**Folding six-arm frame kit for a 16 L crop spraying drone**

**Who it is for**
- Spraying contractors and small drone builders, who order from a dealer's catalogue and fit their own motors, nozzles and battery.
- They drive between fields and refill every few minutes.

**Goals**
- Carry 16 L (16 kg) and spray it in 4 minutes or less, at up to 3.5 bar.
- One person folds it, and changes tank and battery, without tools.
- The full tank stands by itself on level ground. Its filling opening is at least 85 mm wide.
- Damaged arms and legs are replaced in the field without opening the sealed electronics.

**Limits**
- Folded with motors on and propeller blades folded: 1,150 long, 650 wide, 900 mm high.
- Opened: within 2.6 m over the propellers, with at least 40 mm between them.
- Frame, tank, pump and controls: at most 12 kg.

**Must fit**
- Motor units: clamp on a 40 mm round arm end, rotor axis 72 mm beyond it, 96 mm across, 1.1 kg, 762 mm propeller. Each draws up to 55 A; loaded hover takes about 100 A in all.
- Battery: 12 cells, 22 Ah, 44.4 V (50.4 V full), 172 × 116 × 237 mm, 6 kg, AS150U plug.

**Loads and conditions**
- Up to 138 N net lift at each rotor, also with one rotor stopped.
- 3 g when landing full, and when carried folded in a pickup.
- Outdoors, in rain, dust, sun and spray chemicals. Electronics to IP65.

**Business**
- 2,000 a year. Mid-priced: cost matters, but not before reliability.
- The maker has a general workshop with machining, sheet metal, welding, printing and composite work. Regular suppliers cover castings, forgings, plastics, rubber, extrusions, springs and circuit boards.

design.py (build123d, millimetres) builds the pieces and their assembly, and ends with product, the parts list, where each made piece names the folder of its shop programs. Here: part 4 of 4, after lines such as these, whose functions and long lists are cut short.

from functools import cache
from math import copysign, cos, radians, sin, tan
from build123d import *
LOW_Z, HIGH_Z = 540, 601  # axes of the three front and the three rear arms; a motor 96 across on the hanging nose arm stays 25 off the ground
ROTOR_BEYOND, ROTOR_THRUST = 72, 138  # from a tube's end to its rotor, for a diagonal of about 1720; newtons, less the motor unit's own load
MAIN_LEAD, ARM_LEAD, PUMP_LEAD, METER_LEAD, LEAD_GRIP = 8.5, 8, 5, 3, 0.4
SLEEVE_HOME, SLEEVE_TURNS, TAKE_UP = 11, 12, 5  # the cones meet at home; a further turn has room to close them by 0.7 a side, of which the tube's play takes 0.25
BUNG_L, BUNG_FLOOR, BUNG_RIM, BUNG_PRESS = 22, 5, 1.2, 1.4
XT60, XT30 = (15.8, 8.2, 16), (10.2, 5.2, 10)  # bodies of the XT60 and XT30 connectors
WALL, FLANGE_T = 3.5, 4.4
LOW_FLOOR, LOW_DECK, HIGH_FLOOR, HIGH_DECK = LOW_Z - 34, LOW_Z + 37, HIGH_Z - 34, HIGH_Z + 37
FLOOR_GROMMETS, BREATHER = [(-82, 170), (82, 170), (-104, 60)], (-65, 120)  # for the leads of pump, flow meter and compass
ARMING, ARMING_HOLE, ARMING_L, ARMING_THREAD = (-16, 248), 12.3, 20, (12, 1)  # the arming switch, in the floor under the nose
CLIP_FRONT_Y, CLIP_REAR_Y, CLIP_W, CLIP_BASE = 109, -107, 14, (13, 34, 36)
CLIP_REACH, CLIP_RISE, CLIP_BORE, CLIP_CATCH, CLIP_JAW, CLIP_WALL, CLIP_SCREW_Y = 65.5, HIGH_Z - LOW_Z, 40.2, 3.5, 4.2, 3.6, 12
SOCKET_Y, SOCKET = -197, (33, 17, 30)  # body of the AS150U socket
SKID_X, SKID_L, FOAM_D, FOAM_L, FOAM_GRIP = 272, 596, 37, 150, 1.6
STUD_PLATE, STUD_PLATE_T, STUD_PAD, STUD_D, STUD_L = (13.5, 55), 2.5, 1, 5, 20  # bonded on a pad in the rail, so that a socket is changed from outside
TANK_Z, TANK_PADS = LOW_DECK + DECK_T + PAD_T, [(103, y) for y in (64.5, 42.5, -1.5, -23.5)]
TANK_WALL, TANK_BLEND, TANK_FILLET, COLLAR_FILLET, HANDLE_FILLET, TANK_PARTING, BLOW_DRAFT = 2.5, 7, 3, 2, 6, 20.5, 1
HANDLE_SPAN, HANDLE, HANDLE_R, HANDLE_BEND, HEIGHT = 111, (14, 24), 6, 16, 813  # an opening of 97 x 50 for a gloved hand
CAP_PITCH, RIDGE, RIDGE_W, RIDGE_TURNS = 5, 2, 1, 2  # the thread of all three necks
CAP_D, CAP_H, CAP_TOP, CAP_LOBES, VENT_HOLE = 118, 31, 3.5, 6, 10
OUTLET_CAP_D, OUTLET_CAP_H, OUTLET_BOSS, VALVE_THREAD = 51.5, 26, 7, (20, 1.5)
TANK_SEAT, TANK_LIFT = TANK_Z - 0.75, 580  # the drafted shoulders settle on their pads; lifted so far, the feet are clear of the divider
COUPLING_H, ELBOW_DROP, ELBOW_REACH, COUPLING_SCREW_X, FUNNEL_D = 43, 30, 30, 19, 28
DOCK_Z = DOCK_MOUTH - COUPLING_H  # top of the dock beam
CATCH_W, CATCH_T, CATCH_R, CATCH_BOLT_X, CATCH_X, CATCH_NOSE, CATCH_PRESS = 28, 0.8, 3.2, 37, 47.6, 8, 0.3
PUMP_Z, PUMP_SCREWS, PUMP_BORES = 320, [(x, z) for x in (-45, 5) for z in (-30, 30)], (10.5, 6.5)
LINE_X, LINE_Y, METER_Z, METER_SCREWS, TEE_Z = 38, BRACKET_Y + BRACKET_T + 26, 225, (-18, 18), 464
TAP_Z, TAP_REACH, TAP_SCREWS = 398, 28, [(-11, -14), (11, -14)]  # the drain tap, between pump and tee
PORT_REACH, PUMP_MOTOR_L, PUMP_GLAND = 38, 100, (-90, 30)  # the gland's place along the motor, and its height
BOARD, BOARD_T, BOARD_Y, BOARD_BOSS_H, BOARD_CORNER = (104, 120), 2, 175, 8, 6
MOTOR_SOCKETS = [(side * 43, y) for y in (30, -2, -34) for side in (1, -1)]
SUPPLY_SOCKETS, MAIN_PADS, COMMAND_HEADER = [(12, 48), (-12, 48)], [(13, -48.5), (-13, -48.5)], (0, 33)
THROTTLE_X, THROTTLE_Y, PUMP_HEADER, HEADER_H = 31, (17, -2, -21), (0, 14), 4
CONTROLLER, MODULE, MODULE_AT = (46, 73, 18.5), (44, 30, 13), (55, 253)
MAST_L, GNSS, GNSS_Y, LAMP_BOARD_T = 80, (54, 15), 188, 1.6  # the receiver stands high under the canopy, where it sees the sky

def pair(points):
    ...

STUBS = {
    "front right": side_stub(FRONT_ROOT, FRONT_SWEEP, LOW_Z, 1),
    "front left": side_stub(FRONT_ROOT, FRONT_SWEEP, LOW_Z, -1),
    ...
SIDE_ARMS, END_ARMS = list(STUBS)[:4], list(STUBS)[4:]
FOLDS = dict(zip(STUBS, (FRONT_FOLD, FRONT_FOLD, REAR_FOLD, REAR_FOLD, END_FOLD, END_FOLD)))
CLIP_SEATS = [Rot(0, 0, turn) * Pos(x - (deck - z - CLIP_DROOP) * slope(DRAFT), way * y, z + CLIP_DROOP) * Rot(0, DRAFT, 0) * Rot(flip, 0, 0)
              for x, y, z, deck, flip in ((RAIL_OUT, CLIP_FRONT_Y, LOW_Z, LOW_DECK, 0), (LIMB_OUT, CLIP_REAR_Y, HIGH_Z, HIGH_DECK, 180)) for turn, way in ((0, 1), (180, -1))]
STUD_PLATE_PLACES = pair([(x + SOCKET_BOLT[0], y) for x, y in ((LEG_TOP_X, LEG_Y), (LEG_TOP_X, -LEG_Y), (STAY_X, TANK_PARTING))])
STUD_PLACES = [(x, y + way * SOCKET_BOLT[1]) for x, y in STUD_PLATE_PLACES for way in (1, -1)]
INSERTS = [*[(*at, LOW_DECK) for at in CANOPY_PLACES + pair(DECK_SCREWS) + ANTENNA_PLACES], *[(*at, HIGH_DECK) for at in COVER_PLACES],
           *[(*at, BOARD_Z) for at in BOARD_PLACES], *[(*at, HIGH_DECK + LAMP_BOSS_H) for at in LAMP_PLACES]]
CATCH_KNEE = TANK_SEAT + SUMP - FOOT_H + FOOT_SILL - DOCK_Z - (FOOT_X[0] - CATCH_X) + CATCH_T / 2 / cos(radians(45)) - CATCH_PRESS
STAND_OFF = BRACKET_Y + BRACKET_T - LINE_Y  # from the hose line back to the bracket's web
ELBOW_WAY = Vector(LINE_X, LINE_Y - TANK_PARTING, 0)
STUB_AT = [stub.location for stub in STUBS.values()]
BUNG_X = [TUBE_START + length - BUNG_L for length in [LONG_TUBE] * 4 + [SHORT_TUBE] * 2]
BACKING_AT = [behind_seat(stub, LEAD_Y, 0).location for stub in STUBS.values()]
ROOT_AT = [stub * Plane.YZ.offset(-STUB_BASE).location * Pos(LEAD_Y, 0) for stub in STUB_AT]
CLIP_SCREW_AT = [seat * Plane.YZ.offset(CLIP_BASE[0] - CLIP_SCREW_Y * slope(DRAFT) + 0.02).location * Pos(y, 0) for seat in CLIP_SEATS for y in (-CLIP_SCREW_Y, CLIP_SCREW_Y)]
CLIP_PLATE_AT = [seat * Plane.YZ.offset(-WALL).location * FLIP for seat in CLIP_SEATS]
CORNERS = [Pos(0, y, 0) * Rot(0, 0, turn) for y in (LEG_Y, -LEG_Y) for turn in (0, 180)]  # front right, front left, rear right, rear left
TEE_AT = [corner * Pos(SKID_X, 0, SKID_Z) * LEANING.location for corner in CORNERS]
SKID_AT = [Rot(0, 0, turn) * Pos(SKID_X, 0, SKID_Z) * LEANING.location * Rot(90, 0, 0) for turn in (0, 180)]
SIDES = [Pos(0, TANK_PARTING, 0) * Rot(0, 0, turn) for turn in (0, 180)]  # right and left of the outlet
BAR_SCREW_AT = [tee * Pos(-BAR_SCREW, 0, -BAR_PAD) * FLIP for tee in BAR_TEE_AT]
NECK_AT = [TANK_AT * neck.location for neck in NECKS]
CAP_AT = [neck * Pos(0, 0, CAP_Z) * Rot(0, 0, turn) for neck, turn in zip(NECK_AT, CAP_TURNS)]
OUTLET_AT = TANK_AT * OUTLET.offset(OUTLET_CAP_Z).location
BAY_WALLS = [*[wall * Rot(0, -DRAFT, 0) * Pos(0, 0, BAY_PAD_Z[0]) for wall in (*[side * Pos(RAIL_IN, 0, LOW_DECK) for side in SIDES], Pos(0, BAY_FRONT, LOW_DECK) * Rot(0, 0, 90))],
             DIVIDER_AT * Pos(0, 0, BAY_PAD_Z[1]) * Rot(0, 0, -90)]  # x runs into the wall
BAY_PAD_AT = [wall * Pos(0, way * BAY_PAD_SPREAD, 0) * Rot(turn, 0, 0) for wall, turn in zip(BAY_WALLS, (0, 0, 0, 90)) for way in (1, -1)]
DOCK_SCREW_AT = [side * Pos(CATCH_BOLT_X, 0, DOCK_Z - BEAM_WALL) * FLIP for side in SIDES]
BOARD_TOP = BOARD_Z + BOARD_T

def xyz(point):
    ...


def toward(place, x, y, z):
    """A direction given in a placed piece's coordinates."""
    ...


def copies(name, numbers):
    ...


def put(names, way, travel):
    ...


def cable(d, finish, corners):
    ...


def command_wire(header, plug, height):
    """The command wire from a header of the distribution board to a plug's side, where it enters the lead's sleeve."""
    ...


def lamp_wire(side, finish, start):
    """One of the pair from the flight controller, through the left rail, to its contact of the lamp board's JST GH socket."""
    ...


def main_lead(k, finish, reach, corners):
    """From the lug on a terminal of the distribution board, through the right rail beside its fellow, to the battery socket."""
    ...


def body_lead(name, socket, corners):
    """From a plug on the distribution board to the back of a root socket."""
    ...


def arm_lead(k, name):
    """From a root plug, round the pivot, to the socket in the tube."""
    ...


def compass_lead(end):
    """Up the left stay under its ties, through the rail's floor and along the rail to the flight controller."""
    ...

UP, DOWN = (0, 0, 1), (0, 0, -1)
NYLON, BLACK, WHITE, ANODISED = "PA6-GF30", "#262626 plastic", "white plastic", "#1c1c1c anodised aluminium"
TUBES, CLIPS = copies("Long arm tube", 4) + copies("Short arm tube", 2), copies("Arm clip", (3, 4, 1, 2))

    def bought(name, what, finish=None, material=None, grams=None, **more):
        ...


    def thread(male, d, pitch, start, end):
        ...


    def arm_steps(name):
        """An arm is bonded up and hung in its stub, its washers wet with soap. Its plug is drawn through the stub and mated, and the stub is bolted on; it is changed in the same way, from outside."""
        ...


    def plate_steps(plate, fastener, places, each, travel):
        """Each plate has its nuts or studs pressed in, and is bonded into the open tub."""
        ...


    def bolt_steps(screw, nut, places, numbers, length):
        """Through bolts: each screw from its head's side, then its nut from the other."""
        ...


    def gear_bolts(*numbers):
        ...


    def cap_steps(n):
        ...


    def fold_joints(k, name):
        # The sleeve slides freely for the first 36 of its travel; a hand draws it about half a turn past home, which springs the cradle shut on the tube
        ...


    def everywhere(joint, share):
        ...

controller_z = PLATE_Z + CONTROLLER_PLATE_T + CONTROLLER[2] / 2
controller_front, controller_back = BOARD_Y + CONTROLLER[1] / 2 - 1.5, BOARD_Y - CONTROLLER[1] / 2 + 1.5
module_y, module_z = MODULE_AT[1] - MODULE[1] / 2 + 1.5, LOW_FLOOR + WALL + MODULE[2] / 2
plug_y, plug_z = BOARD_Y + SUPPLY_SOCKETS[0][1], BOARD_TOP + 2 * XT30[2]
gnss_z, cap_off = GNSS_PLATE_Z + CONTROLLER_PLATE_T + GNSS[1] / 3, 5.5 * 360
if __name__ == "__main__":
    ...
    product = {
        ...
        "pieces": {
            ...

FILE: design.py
            **bought("Pump", "brushless diaphragm pump 48 V 60 W, 5 L/min, 0.35 MPa, IP67, with check valves and 12 mm push-in fittings", BLACK, "PP", 388,
                     threads=[thread(False, 4, 0.7, (x - LINE_X, STAND_OFF, z), (x - LINE_X, STAND_OFF + 7, z)) for x, z in PUMP_SCREWS]),
            **bought("Flow meter", "turbine flow meter 5 V, 12 mm push-in", BLACK, "PP", 55, threads=[thread(False, 4, 0.7, (0, STAND_OFF, z), (0, STAND_OFF + 8, z)) for z in METER_SCREWS]),
            **bought("Coupling socket", "docking coupling socket with funnel, seal and 12 mm push-in elbow", BLACK, "acetal (POM)", 30,
                     threads=[thread(False, 4, 0.7, (*at, -COUPLING_H), (*at, 7 - COUPLING_H)) for at in pair([(COUPLING_SCREW_X, 0)])]),
            **bought("Outlet valve", "self-sealing coupling plug M20 x 1.5 with strainer", "#d8d8d8 plastic", "acetal (POM)", 18, threads=[thread(True, *VALVE_THREAD, (0, 0, 0), (0, 0, OUTLET_BOSS + CAP_TOP))]),
            **bought("Hose tee", "push-in tee 8-12-8", "#2a5db0 plastic", "acetal (POM)", 15),
            **bought("Drain tap", "three-way ball tap with foot, 12 mm push-in", "#2a5db0 plastic", "acetal (POM)", 45,
                     threads=[thread(False, 4, 0.7, (x, STAND_OFF, z), (x, STAND_OFF + 7, z)) for x, z in TAP_SCREWS]),
            **{name: {"bought": "polyurethane hose 12 x 8", "finish": "#d9d3b0 plastic", "material": "TPU", "flexible": True} for name in ("Suction hose", "Meter hose", "Pressure hose", "Tap hose")},
        },
        "bodies": {
            "frame": ["Body frame-1"],
            **{f"{name} arm": [TUBES[k], *[f"{piece}-{k + 1}" for piece in ("Root lug", "Pivot bush", "Thread shell", "Arm bung", "Arm socket")], *copies("Thrust washer", (2 * k + 1, 2 * k + 2))] for k, name in enumerate(STUBS)},
            **{f"{name} sleeve": [f"Lock sleeve-{k + 1}", f"Friction ring-{k + 1}"] for k, name in enumerate(STUBS)},
            "tank": ["Tank-1", *copies("Filler neck", 2), *copies("Tank foot", 2), *copies("Cap strap", 2)],
            "outlet cap": ["Outlet cap-1", "Outlet seal-1", "Outlet valve-1", "Valve ring-1"],
            **{f"{side} cap": [f"Filler cap-{n}", f"Cap seal-{n}", f"Vent plug-{n}", f"Vent valve-{n}"] for n, side in ((1, "right"), (2, "left"))},
        },
        "joins": [
            *[[name, "Body frame-1", "press"] for name in copies("Insert", len(INSERTS))],  # set in hot, on their knurls
            *[[name, "Body frame-1", "snap"] for name in [*copies("Root socket", 6), "Pump grommet-1", "Meter grommet-1", "Compass grommet-1", *copies("Antenna grommet", 2), "Breather-1", *copies("Antenna hole plug", 2)]],
            *[[name, "Body frame-1", "glue"] for name in copies("Backing plate", 6) + copies("Stud plate", 6) + copies("Clip plate", 4)],  # bedded in the decks' adhesive, which seals their holes
            *[[f"{fastener}-{n}", f"{plate}-{(n + 1) // 2}", "press"] for fastener, plate, count in (("Socket stud", "Stud plate", 12), ("Clip nut", "Clip plate", 8)) for n in range(1, count + 1)],
            *[join for n in (1, 2) for join in ([f"Dock stay-{n}", "Dock beam-1", "glue"], [f"Cable tie-{n}", "Dock stay-2", "tie"])],
            *[[f"Stub nut-{n}", f"Backing plate-{(n + 3) // 4}", "press"] for n in range(1, 25)],
            *[[f"Thrust washer-{n}", f"Pivot bush-{(n + 1) // 2}", "press"] for n in range(1, 13)],
            *[[name, "Tank-1", "weld"] for name in copies("Filler neck", 2) + copies("Tank foot", 2)],  # hot-plate welds, in a jig
            ["Outlet seal-1", "Outlet cap-1", "press"], ["Battery strap-1", "Battery plate-1", "glue"],  # by its self-adhesive middle
            ["Arming switch-1", "Body frame-1", "glue"],  # bedded in sealant, under its nut
            *[[f"{deck} deck-1", "Body frame-1", "glue"] for deck in ("Front", "Rear")],  # a bead of elastic structural polyurethane about 0.5 thick, which also seals, is not drawn
            *[[guide_name, "Front deck-1", "glue"] for guide_name in copies("Battery guide", 2)],  # the same bead runs up the end of the high tub
            *[join for n, tube in enumerate(TUBES, 1) for join in (
                [f"Pivot bush-{n}", f"Root lug-{n}", "press"], [tube, f"Root lug-{n}", "glue"], [f"Thread shell-{n}", tube, "glue"], [f"Arm bung-{n}", tube, "press"],
                [f"Arm socket-{n}", f"Arm bung-{n}", "glue"], [f"Motor socket-{n}", "Distribution board-1", "solder"])],
            *[join for n in (1, 2) for join in (
                [f"Stop pin-{n}", f"Stub-{n + 4}", "press"], [f"Supply socket-{n}", "Distribution board-1", "solder"], [f"Guide nut-{n}", "Front deck-1", "press"],
                [f"Inlet nut-{n}", "Rear deck-1", "press"], [f"Bus bar-{n}", "Distribution board-1", "solder"], [f"Power terminal-{n}", f"Bus bar-{n}", "solder"], [f"Cap seal-{n}", f"Filler cap-{n}", "press"],
                [f"Vent plug-{n}", f"Filler cap-{n}", "snap"], [f"Vent valve-{n}", f"Vent plug-{n}", "press"])],
            *[[f"{kind} plug-{n}", f"{kind} socket-{n}", "press"] for kind, count in (("Motor", 6), ("Supply", 2)) for n in range(1, count + 1)],  # plugged in by hand, held by their sprung pins
            *[[f"Skid sleeve-{n}", f"Skid-{(n + 1) // 2}", "press"] for n in range(1, 5)],
            *[[name, "Front deck-1", "glue"] for name in copies("Tank pad", 2 * len(TANK_PADS))],
            *[[name, wall, "glue"] for name, wall in zip(copies("Bay pad", len(BAY_PAD_AT)), ["Body frame-1"] * 6 + ["Divider-1"] * 2)],
            ["Flight controller-1", "Controller plate-1", "glue"], ["GNSS receiver-1", "Controller plate-2", "glue"],
            ["Power module-1", "Body frame-1", "glue"], ["Receiver-1", "Body frame-1", "glue"],  # double-sided foam tape
            ["Lamp lens-1", "Rear cover-1", "glue"], ["Socket holder-1", "Rear cover-1", "snap"],
            # The hoses are held by the collets of push-in fittings
            *[[f"{hose_name}-1", f"{unit}-1", "press"] for hose_name, units in (("Suction hose", ("Coupling socket", "Flow meter")), ("Meter hose", ("Flow meter", "Pump")), ("Pressure hose", ("Pump", "Drain tap")), ("Tap hose", ("Drain tap", "Hose tee"))) for unit in units],
        ],
        "joints": [
            *[joint for k, name in enumerate(STUBS) for joint in fold_joints(k, name)],
            {"name": "tank lift", "type": "slide", "on": "frame", "moves": "tank", "at": [0, TANK_PARTING, TANK_Z], "axis": UP, "range": [0, TANK_LIFT], "comes_out": True, "holds_by": ["Tank catch-1", "Tank foot-1"]},
            # A cap is off its thread after three turns, and is then lifted
            *[{"name": f"{side} cap", "type": "screw", "on": "tank", "moves": f"{side} cap", "at": xyz(at.position), "axis": toward(at, 0, 0, 1), "pitch": CAP_PITCH, "range": [0, cap_off], "comes_out": True}
              for side, at in zip(("right", "left"), CAP_AT)],
            {"name": "outlet cap", "type": "screw", "on": "tank", "moves": "outlet cap", "at": xyz(OUTLET_AT.position), "axis": DOWN, "pitch": CAP_PITCH, "range": [0, cap_off], "after": {"tank lift": TANK_LIFT}, "comes_out": True},
        ],
        "stops": [
            *[{"joint": f"{name} fold", "at": FOLDS[name], "between": [TUBES[k], f"Stub-{k + 1}"]} for k, name in enumerate(STUBS)],
            *[{"joint": f"{name} fold", "at": 0, "between": [TUBES[k], CLIPS[k]] if k < 4 else [f"Root lug-{k + 1}", f"Stop pin-{k - 3}"]} for k, name in enumerate(STUBS)],
            *[{"joint": f"{name} lock", "at": 360 * SLEEVE_TURNS, "between": [f"Lock sleeve-{k + 1}", f"Stub-{k + 1}"]} for k, name in enumerate(STUBS)],
            {"joint": "tank lift", "at": 0, "between": ["Tank-1", "Tank pad-1"]},
        ],
        "limbs": [
            *[{"name": f"{name} catch", "of": CLIPS[k], "box": [[CLIP_REACH - 25, -CLIP_W, CLIP_RISE + 4], [CLIP_REACH + 25, CLIP_W, CLIP_RISE + 30]],
               "at": xyz((CLIP_SEATS[k - 2] * Pos(CLIP_REACH - (CLIP_BORE + CLIP_JAW) / 2, 0, CLIP_RISE + 4)).position), "axis": toward(CLIP_SEATS[k - 2], 0, -1, 0), "range": [0, 9]} for k, name in enumerate(SIDE_ARMS)],
            *[{"name": f"dock leaf {n}", "of": f"Tank catch-{n}", "box": [[CATCH_X - CATCH_NOSE, -CATCH_W, CATCH_R + CATCH_T], [CATCH_X + 2 * CATCH_NOSE, CATCH_W, CATCH_KNEE + 3 * CATCH_NOSE]],
               "at": xyz((side * Pos(CATCH_X, 0, DOCK_Z + CATCH_R + CATCH_T)).position), "axis": toward(side, 0, -1, 0), "range": [0, 10]} for n, side in enumerate(SIDES, 1)],
        ],
        "followers": [
            *[{"joint": f"{name} catch", "between": [f"{name} catch", TUBES[k]], "toward": -1} for k, name in enumerate(SIDE_ARMS)],
            *[{"joint": f"dock leaf {n}", "between": [f"dock leaf {n}", f"Tank foot-{n}"], "toward": -1} for n in (1, 2)],
        ],
        "slings": [["Cap strap-1", "tank", "right cap"], ["Cap strap-2", "tank", "left cap"]],
        # Rails: 44.4 V (50.4 V full) from the buyer's 12S 22 Ah pack at the battery socket, by two 6 AWG silicone leads with lugs to the distribution board's M6 terminals.
        #   100 A in loaded hover; 55 A a motor and 330 A in all at full thrust, for which the board is laid out. The socket bears 150 A for good and the peak only for
        #   seconds, as do the leads (they warm by 3 K a second at 330 A): the flight controller's limits on climb and tilt are set to stay under 150 A.
        #   Six motor units (the buyer's, each with its controller): a 60 A XT60 outlet each, by a sleeved 12 AWG pair with its throttle wire, to the root socket, and from the root plug to the XT60I socket in the arm.
        #   Each lead is drawn as it lies folded; when the arm opens, 45 of its length slides back into the tube and lies there in waves.
        #   Pump, 60 W with its own controller: XT30 outlet behind a 5 A fuse. Power module: XT30 outlet behind a 3 A fuse.
        # 5 V, 3 A from the power module to the flight controller, which feeds GNSS receiver, compass, radio receiver, flow meter and tail lamp, and sends throttle and pump signals to the board's header.
        # The heading comes from the compass on the left stay alone, where 100 A in the battery's leads make under 1 uT.
        # The pack brings its own cell protection; as on any such aircraft, no fuse lies between it and the rotors.
        # There is no stop button: the radio disarms the motors, and the battery's plug is pulled.
        # The arming switch must be closed for the motors to start; the flight controller reads it only while they stand.
        "cables": [
            *[arm_lead(k, name) for k, name in enumerate(STUBS)],
            body_lead("front right", 2, [(92, 173, LOW_Z + 60), 33]),
            body_lead("front left", 3, [(-92, 173, LOW_Z + 60), 33]),
            body_lead("nose", 0, [(0, 243, LOW_Z + 55), 33]),
            *[body_lead(name, socket, [(side * 94, 141, LOW_Z + 65), (side * 94, 141, LOW_Z + 14), (side * 110, 92, LOW_Z + 14), (side * 110, -88, LOW_Z + 14), (side * 100, -132, HIGH_Z), 25])
              for name, socket, side in (("rear right", 4, 1), ("rear left", 5, -1))],
            body_lead("tail", 1, [(-92, 156, LOW_Z + 76), (-92, 156, LOW_Z - 18), (-110, 92, LOW_Z - 18), (-110, -124, LOW_Z - 18), (-103, -124, HIGH_Z - 22), (-96, -211, HIGH_Z - 22), 35]),
            *[command_wire((copysign(THROTTLE_X, x), THROTTLE_Y[k // 2]), (x - copysign(XT60[1] / 2, x), y), 1.5 * XT60[2]) for k, (x, y) in enumerate(MOTOR_SOCKETS)],
            command_wire(PUMP_HEADER, (SUPPLY_SOCKETS[1][0], SUPPLY_SOCKETS[1][1] - XT30[1] / 2), 1.5 * XT30[2]),
            main_lead(0, "red rubber", 42, [(111, 114, LOW_Z - 12), (111, -114, LOW_Z - 12), (106, -114, HIGH_Z - 16), (96, -210, HIGH_Z - 16), (9, SOCKET_Y, HIGH_Z - 16)]),
            main_lead(1, "black rubber", 41, [(60, 103, LOW_Z - 20), (111, 112, LOW_Z - 22), (111, -124, LOW_Z - 22), (104, -124, HIGH_Z - 25), (96, -216, HIGH_Z - 25), (-9, SOCKET_Y, HIGH_Z - 25)]),
            cable(3, "red rubber", [(12, plug_y, plug_z), (12, plug_y, LOW_Z + 11), (62, 222, LOW_Z + 11), (62, 222, module_z), (62, module_y, module_z)]),
            cable(PUMP_LEAD, "black rubber", [(-12, plug_y, plug_z), (-12, plug_y, LOW_Z + 16), (-66, 220, LOW_Z + 16), (*FLOOR_GROMMETS[0], LOW_Z - 8), (*FLOOR_GROMMETS[0], PUMP_Z + 130),
                                              *[(LINE_X + PUMP_GLAND[0], LINE_Y, PUMP_Z + rise) for rise in (70, PUMP_GLAND[1] - 5)]]),
            cable(METER_LEAD, "black rubber", [(14, controller_back, controller_z), (14, 122, controller_z), (70, 122, LOW_Z + 28), (*FLOOR_GROMMETS[1], LOW_Z), (*FLOOR_GROMMETS[1], METER_Z), (LINE_X + 18, LINE_Y, METER_Z)]),
            cable(3, "white rubber", [(10, controller_front, controller_z), (10, 240, controller_z), (42, 262, LOW_Z + 15), (42, 262, LOW_FLOOR + WALL + MODULE[2])]),
            cable(2.5, "white rubber", [(-10, controller_front, controller_z), (-10, 240, controller_z), (-45, 258, LOW_Z + 15), (-45, 258, LOW_FLOOR + WALL + MODULE[2])]),
            cable(3, "grey rubber", [(0, controller_front, controller_z), (0, 232, controller_z), (0, 232, LOW_Z), (0, BOARD_Y + COMMAND_HEADER[1], LOW_Z - 4), (0, BOARD_Y + COMMAND_HEADER[1], BOARD_TOP + HEADER_H)]),
            cable(3, "black rubber", [(0, controller_back, controller_z), (0, 122, controller_z), (0, 127, gnss_z), (0, GNSS_Y - GNSS[0] / 2, gnss_z)]),
            compass_lead((-16.5, controller_back, controller_z)),
            cable(2, "white rubber", [(ARMING[0], controller_front, controller_z), (ARMING[0], 226, controller_z), (*ARMING, LOW_Z), (*ARMING, LOW_FLOOR + ARMING_L)]),
            *[lamp_wire(side, finish, (-11, controller_back, controller_z)) for side, finish in ((1, "red rubber"), (-1, "black rubber"))],
        ],
        "order": [
            {"put": ["Body frame-1"]}, put(copies("Insert", len(INSERTS)), UP, 8),
            put(["Pump grommet-1", "Meter grommet-1", "Compass grommet-1", *copies("Antenna grommet", 2)], UP, 10), put("Breather-1", DOWN, 10),
            put("Arming switch-1", DOWN, 27), put("Switch nut-1", UP, 20),
            *plate_steps("Backing plate", "Stub nut", BACKING_AT, 4, 8),
            *plate_steps("Stud plate", "Socket stud", [Pos(*at) for at in STUD_PLATE_PLACES], 2, STUD_L + 2), *plate_steps("Clip plate", "Clip nut", CLIP_PLATE_AT, 2, 5),
            # Each root socket's lead goes in ahead of it, and is laid in the open tubs and rails
            *[put(f"Root socket-{n}", toward(at, 0, 0, 1), 10) for n, at in enumerate(ROOT_AT, 1)],
            {"group": "spray set", "steps": [
                {"put": ["Pump bracket-1"]},
                {"group": "line", "steps": [{"put": ["Pump-1"]}, put("Meter hose-1", DOWN, 20), put("Flow meter-1", DOWN, 20), put("Pressure hose-1", UP, 20), put("Drain tap-1", UP, 20), put("Tap hose-1", UP, 20), put("Hose tee-1", UP, 20)]},
                put("@line", (0, 1, 0), 20), put(copies("Bracket screw", 8), (0, -1, 0), 10), put("Suction hose-1", DOWN, 20)]},
            *[step for n, corners in ((1, (1, 2)), (2, (3, 4))) for step in (
                {"group": f"trestle {n}", "steps": [
                    {"put": [f"Crossbar-{n}"]}, *[put(f"Bar tee-{c}", toward(CORNERS[c - 1], 1, 0, 0), 40) for c in corners],
                    *[step for c in corners for step in (
                        put(f"Leg-{c}", toward(TEE_AT[c - 1], 0, 0, -1), 150), put(f"Leg socket-{c}", toward(TEE_AT[c - 1], 0, 0, 1), 50), *gear_bolts(8 + c, 12 + c))],
                    put("@spray set" if n == 1 else "Battery plate-1", (0, 1, 0), 180 if n == 1 else 50), *bolt_steps("Bar screw", "Bar nut", BAR_SCREW_AT, corners, 35)]},
                put(f"@trestle {n}", DOWN, 30))],
            {"put": ["Battery strap-1"], "in_place": "threaded"},
            {"group": "dock", "steps": [
                {"put": ["Dock beam-1"]}, put(copies("Tank catch", 2), UP, 10), *bolt_steps("Dock screw", "Dock nut", DOCK_SCREW_AT, (1, 2), 12),
                put(copies("Dock stay", 2), UP, 80), put(copies("Stay socket", 2), UP, 50), *gear_bolts(17, 18),
                put("Compass-1", (-1, 0, 0), 10), put("Compass screw-1", (1, 0, 0), 27), {"put": copies("Cable tie", 2), "in_place": "tied"}]},
            put("@dock", DOWN, 20), put("Coupling socket-1", xyz(-ELBOW_WAY.normalized()), 20), put(copies("Coupling screw", 2), DOWN, 10),
            *[{"put": [f"Flange nut-{n}"], "path": [[0, 0, -14], [0, 14 if n % 2 else -14, 0], [copysign(200, x), 0, 0]]} for n, (x, _) in enumerate(STUD_PLACES, 1)],
            *[put(f"Skid tee-{n + 4}", toward(at, -1, 0, 0), 15) for n, at in enumerate(TEE_AT, 1)], *[put(f"Skid-{n}", toward(at, 1, 0, 0), 15) for n, at in enumerate(TEE_AT[:2], 1)],
            *[put(f"Skid tee-{n}", toward(at, 1, 0, 0), 15) for n, at in enumerate(TEE_AT, 1)], *gear_bolts(*range(1, 9)),
            *[put(f"Skid sleeve-{n}", toward(SKID_AT[(n - 1) // 2], 0, 0, 1 if n % 2 else -1), FOAM_L) for n in range(1, 5)],
            *[put(f"Arm clip-{n}", toward(at, 1, 0, 0), 20) for n, at in enumerate(CLIP_SEATS, 1)],
            *[put(f"Clip screw-{n}", toward(at, 0, 0, 1), 22) for n, at in enumerate(CLIP_SCREW_AT, 1)],

            {"group": "board", "steps": [{"put": ["Distribution board-1"]}, put(copies("Motor socket", 6) + copies("Supply socket", 2) + copies("Bus bar", 2), UP, 10), put(copies("Power terminal", 2), UP, 10)]},
            put("@board", UP, 70), put(copies("Spacer", 4), UP, 10), put([*copies("Motor plug", 6), *copies("Supply plug", 2), "Terminal guard-1"], UP, 12),
            put(["Power module-1", "Receiver-1"], UP, 70),
            # The battery socket's two leads and the lamp's wires hang through the rear deck, and are laid in the open rails as it is lowered
            {"group": "rear deck", "steps": [{"put": ["Rear deck-1"]}, put(copies("Inlet nut", 2), DOWN, 5), put("Battery socket-1", UP, 20), put(copies("Inlet screw", 2), UP, 10)]},
            put("@rear deck", UP, 20), put("Lamp board-1", UP, 10), put(copies("Lamp screw", 2), UP, 10),
            put(copies("Cable lug", 2), UP, 70), put(copies("Terminal screw", 2), UP, 60),
            put("Controller plate-1", UP, 40), put(copies("Long spacer", 4), UP, 10), put("Flight controller-1", UP, 90),
            put("Controller plate-2", UP, 10), put(copies("Plate screw", 4), UP, 10), put("GNSS receiver-1", UP, 10),
            # The front deck closes the rails only when the whole harness is in and tested
            {"group": "front deck", "steps": [{"put": ["Front deck-1"]}, put(copies("Guide nut", 2), DOWN, 5), put(copies("Tank pad", 2 * len(TANK_PADS)), UP, 8)]},
            put("@front deck", UP, 90), put(copies("Deck screw", 4) + copies("Antenna screw", 4) + copies("Antenna hole plug", 2), UP, 10),
            *[step for name in STUBS for step in arm_steps(name)],
            put("Divider-1", UP, 80), put(copies("Battery guide", 2), UP, 70), put(copies("Guide screw", 2), UP, 8),
            *[put([f"Bay pad-{2 * n - 1}", f"Bay pad-{2 * n}"], toward(wall, -1, 0, 0), 10) for n, wall in enumerate(BAY_WALLS, 1)],
            {"group": "rear cover", "steps": [{"put": ["Rear cover-1"]}, put(["Lamp lens-1", "Socket holder-1"], UP, 25)]},
            put(["Canopy gasket-1", "Rear gasket-1"], UP, 80), put(["Canopy-1", "@rear cover"], UP, 80), put(copies("Canopy screw", 6) + copies("Cover screw", 10), UP, 12),
            {"group": "outlet", "steps": [{"put": ["Outlet cap-1"]}, put("Outlet seal-1", UP, 25), put("Valve ring-1", DOWN, 5), put("Outlet valve-1", DOWN, 50)]},
            {"group": "tank", "steps": [{"put": ["Tank-1"]}, *[put(f"Filler neck-{n}", toward(at, 0, 0, 1), 10) for n, at in enumerate(NECK_AT, 1)], put(copies("Tank foot", 2), DOWN, 10),
                                        {**put("@outlet", DOWN, 45), "lead": CAP_PITCH, "at": xyz(OUTLET_AT.position)}, *cap_steps(1), *cap_steps(2)]},
            put("@tank", UP, TANK_LIFT),
        ],
        "show": [
            {"move": everywhere("fold", 1), "seconds": 2},
            {"move": everywhere("lock", 1), "seconds": 1.5},
            {"move": {"right cap": cap_off, "left cap": cap_off}, "seconds": 0.7},
            {"move": {"right cap": 0, "left cap": 0}, "seconds": 0.7},
            {"move": {"tank lift": 300}, "seconds": 0.8},
            {"move": {"tank lift": 0}, "seconds": 0.8},
        ],
        "carries": [{"on": ["Tank-1"], "newtons": 157}, {"on": ["Battery plate-1"], "newtons": 60}],
        "spec": {
            "size": [581, 785, HEIGHT], "volts": 44.4, "ip": 65, "use": "outdoor, wet, vehicle",
            "grams": 9700,
            "flows": [{"of": "water", "bar": 0, "in": [0, TANK_PARTING, TANK_Z], "out": [LINE_X + 20, LINE_Y, TEE_Z], "bore": 6}],
            # A rotor's greatest thrust, 85 N m on a side stub and 60 on an end stub, acts where the rotor stands when its arm is open
            "loads": [{"in": "Pressure hose-1", "bar": 3.5}, {"in": "Tap hose-1", "bar": 3.5},
                      *[{"on": f"Stub-{n}", "newtons": ROTOR_THRUST, "way": UP, "at": xyz((at * Pos(x + BUNG_L + ROTOR_BEYOND, 0, 0)).position)} for n, (at, x) in enumerate(zip(STUB_AT, BUNG_X), 1)]],
        },
    }
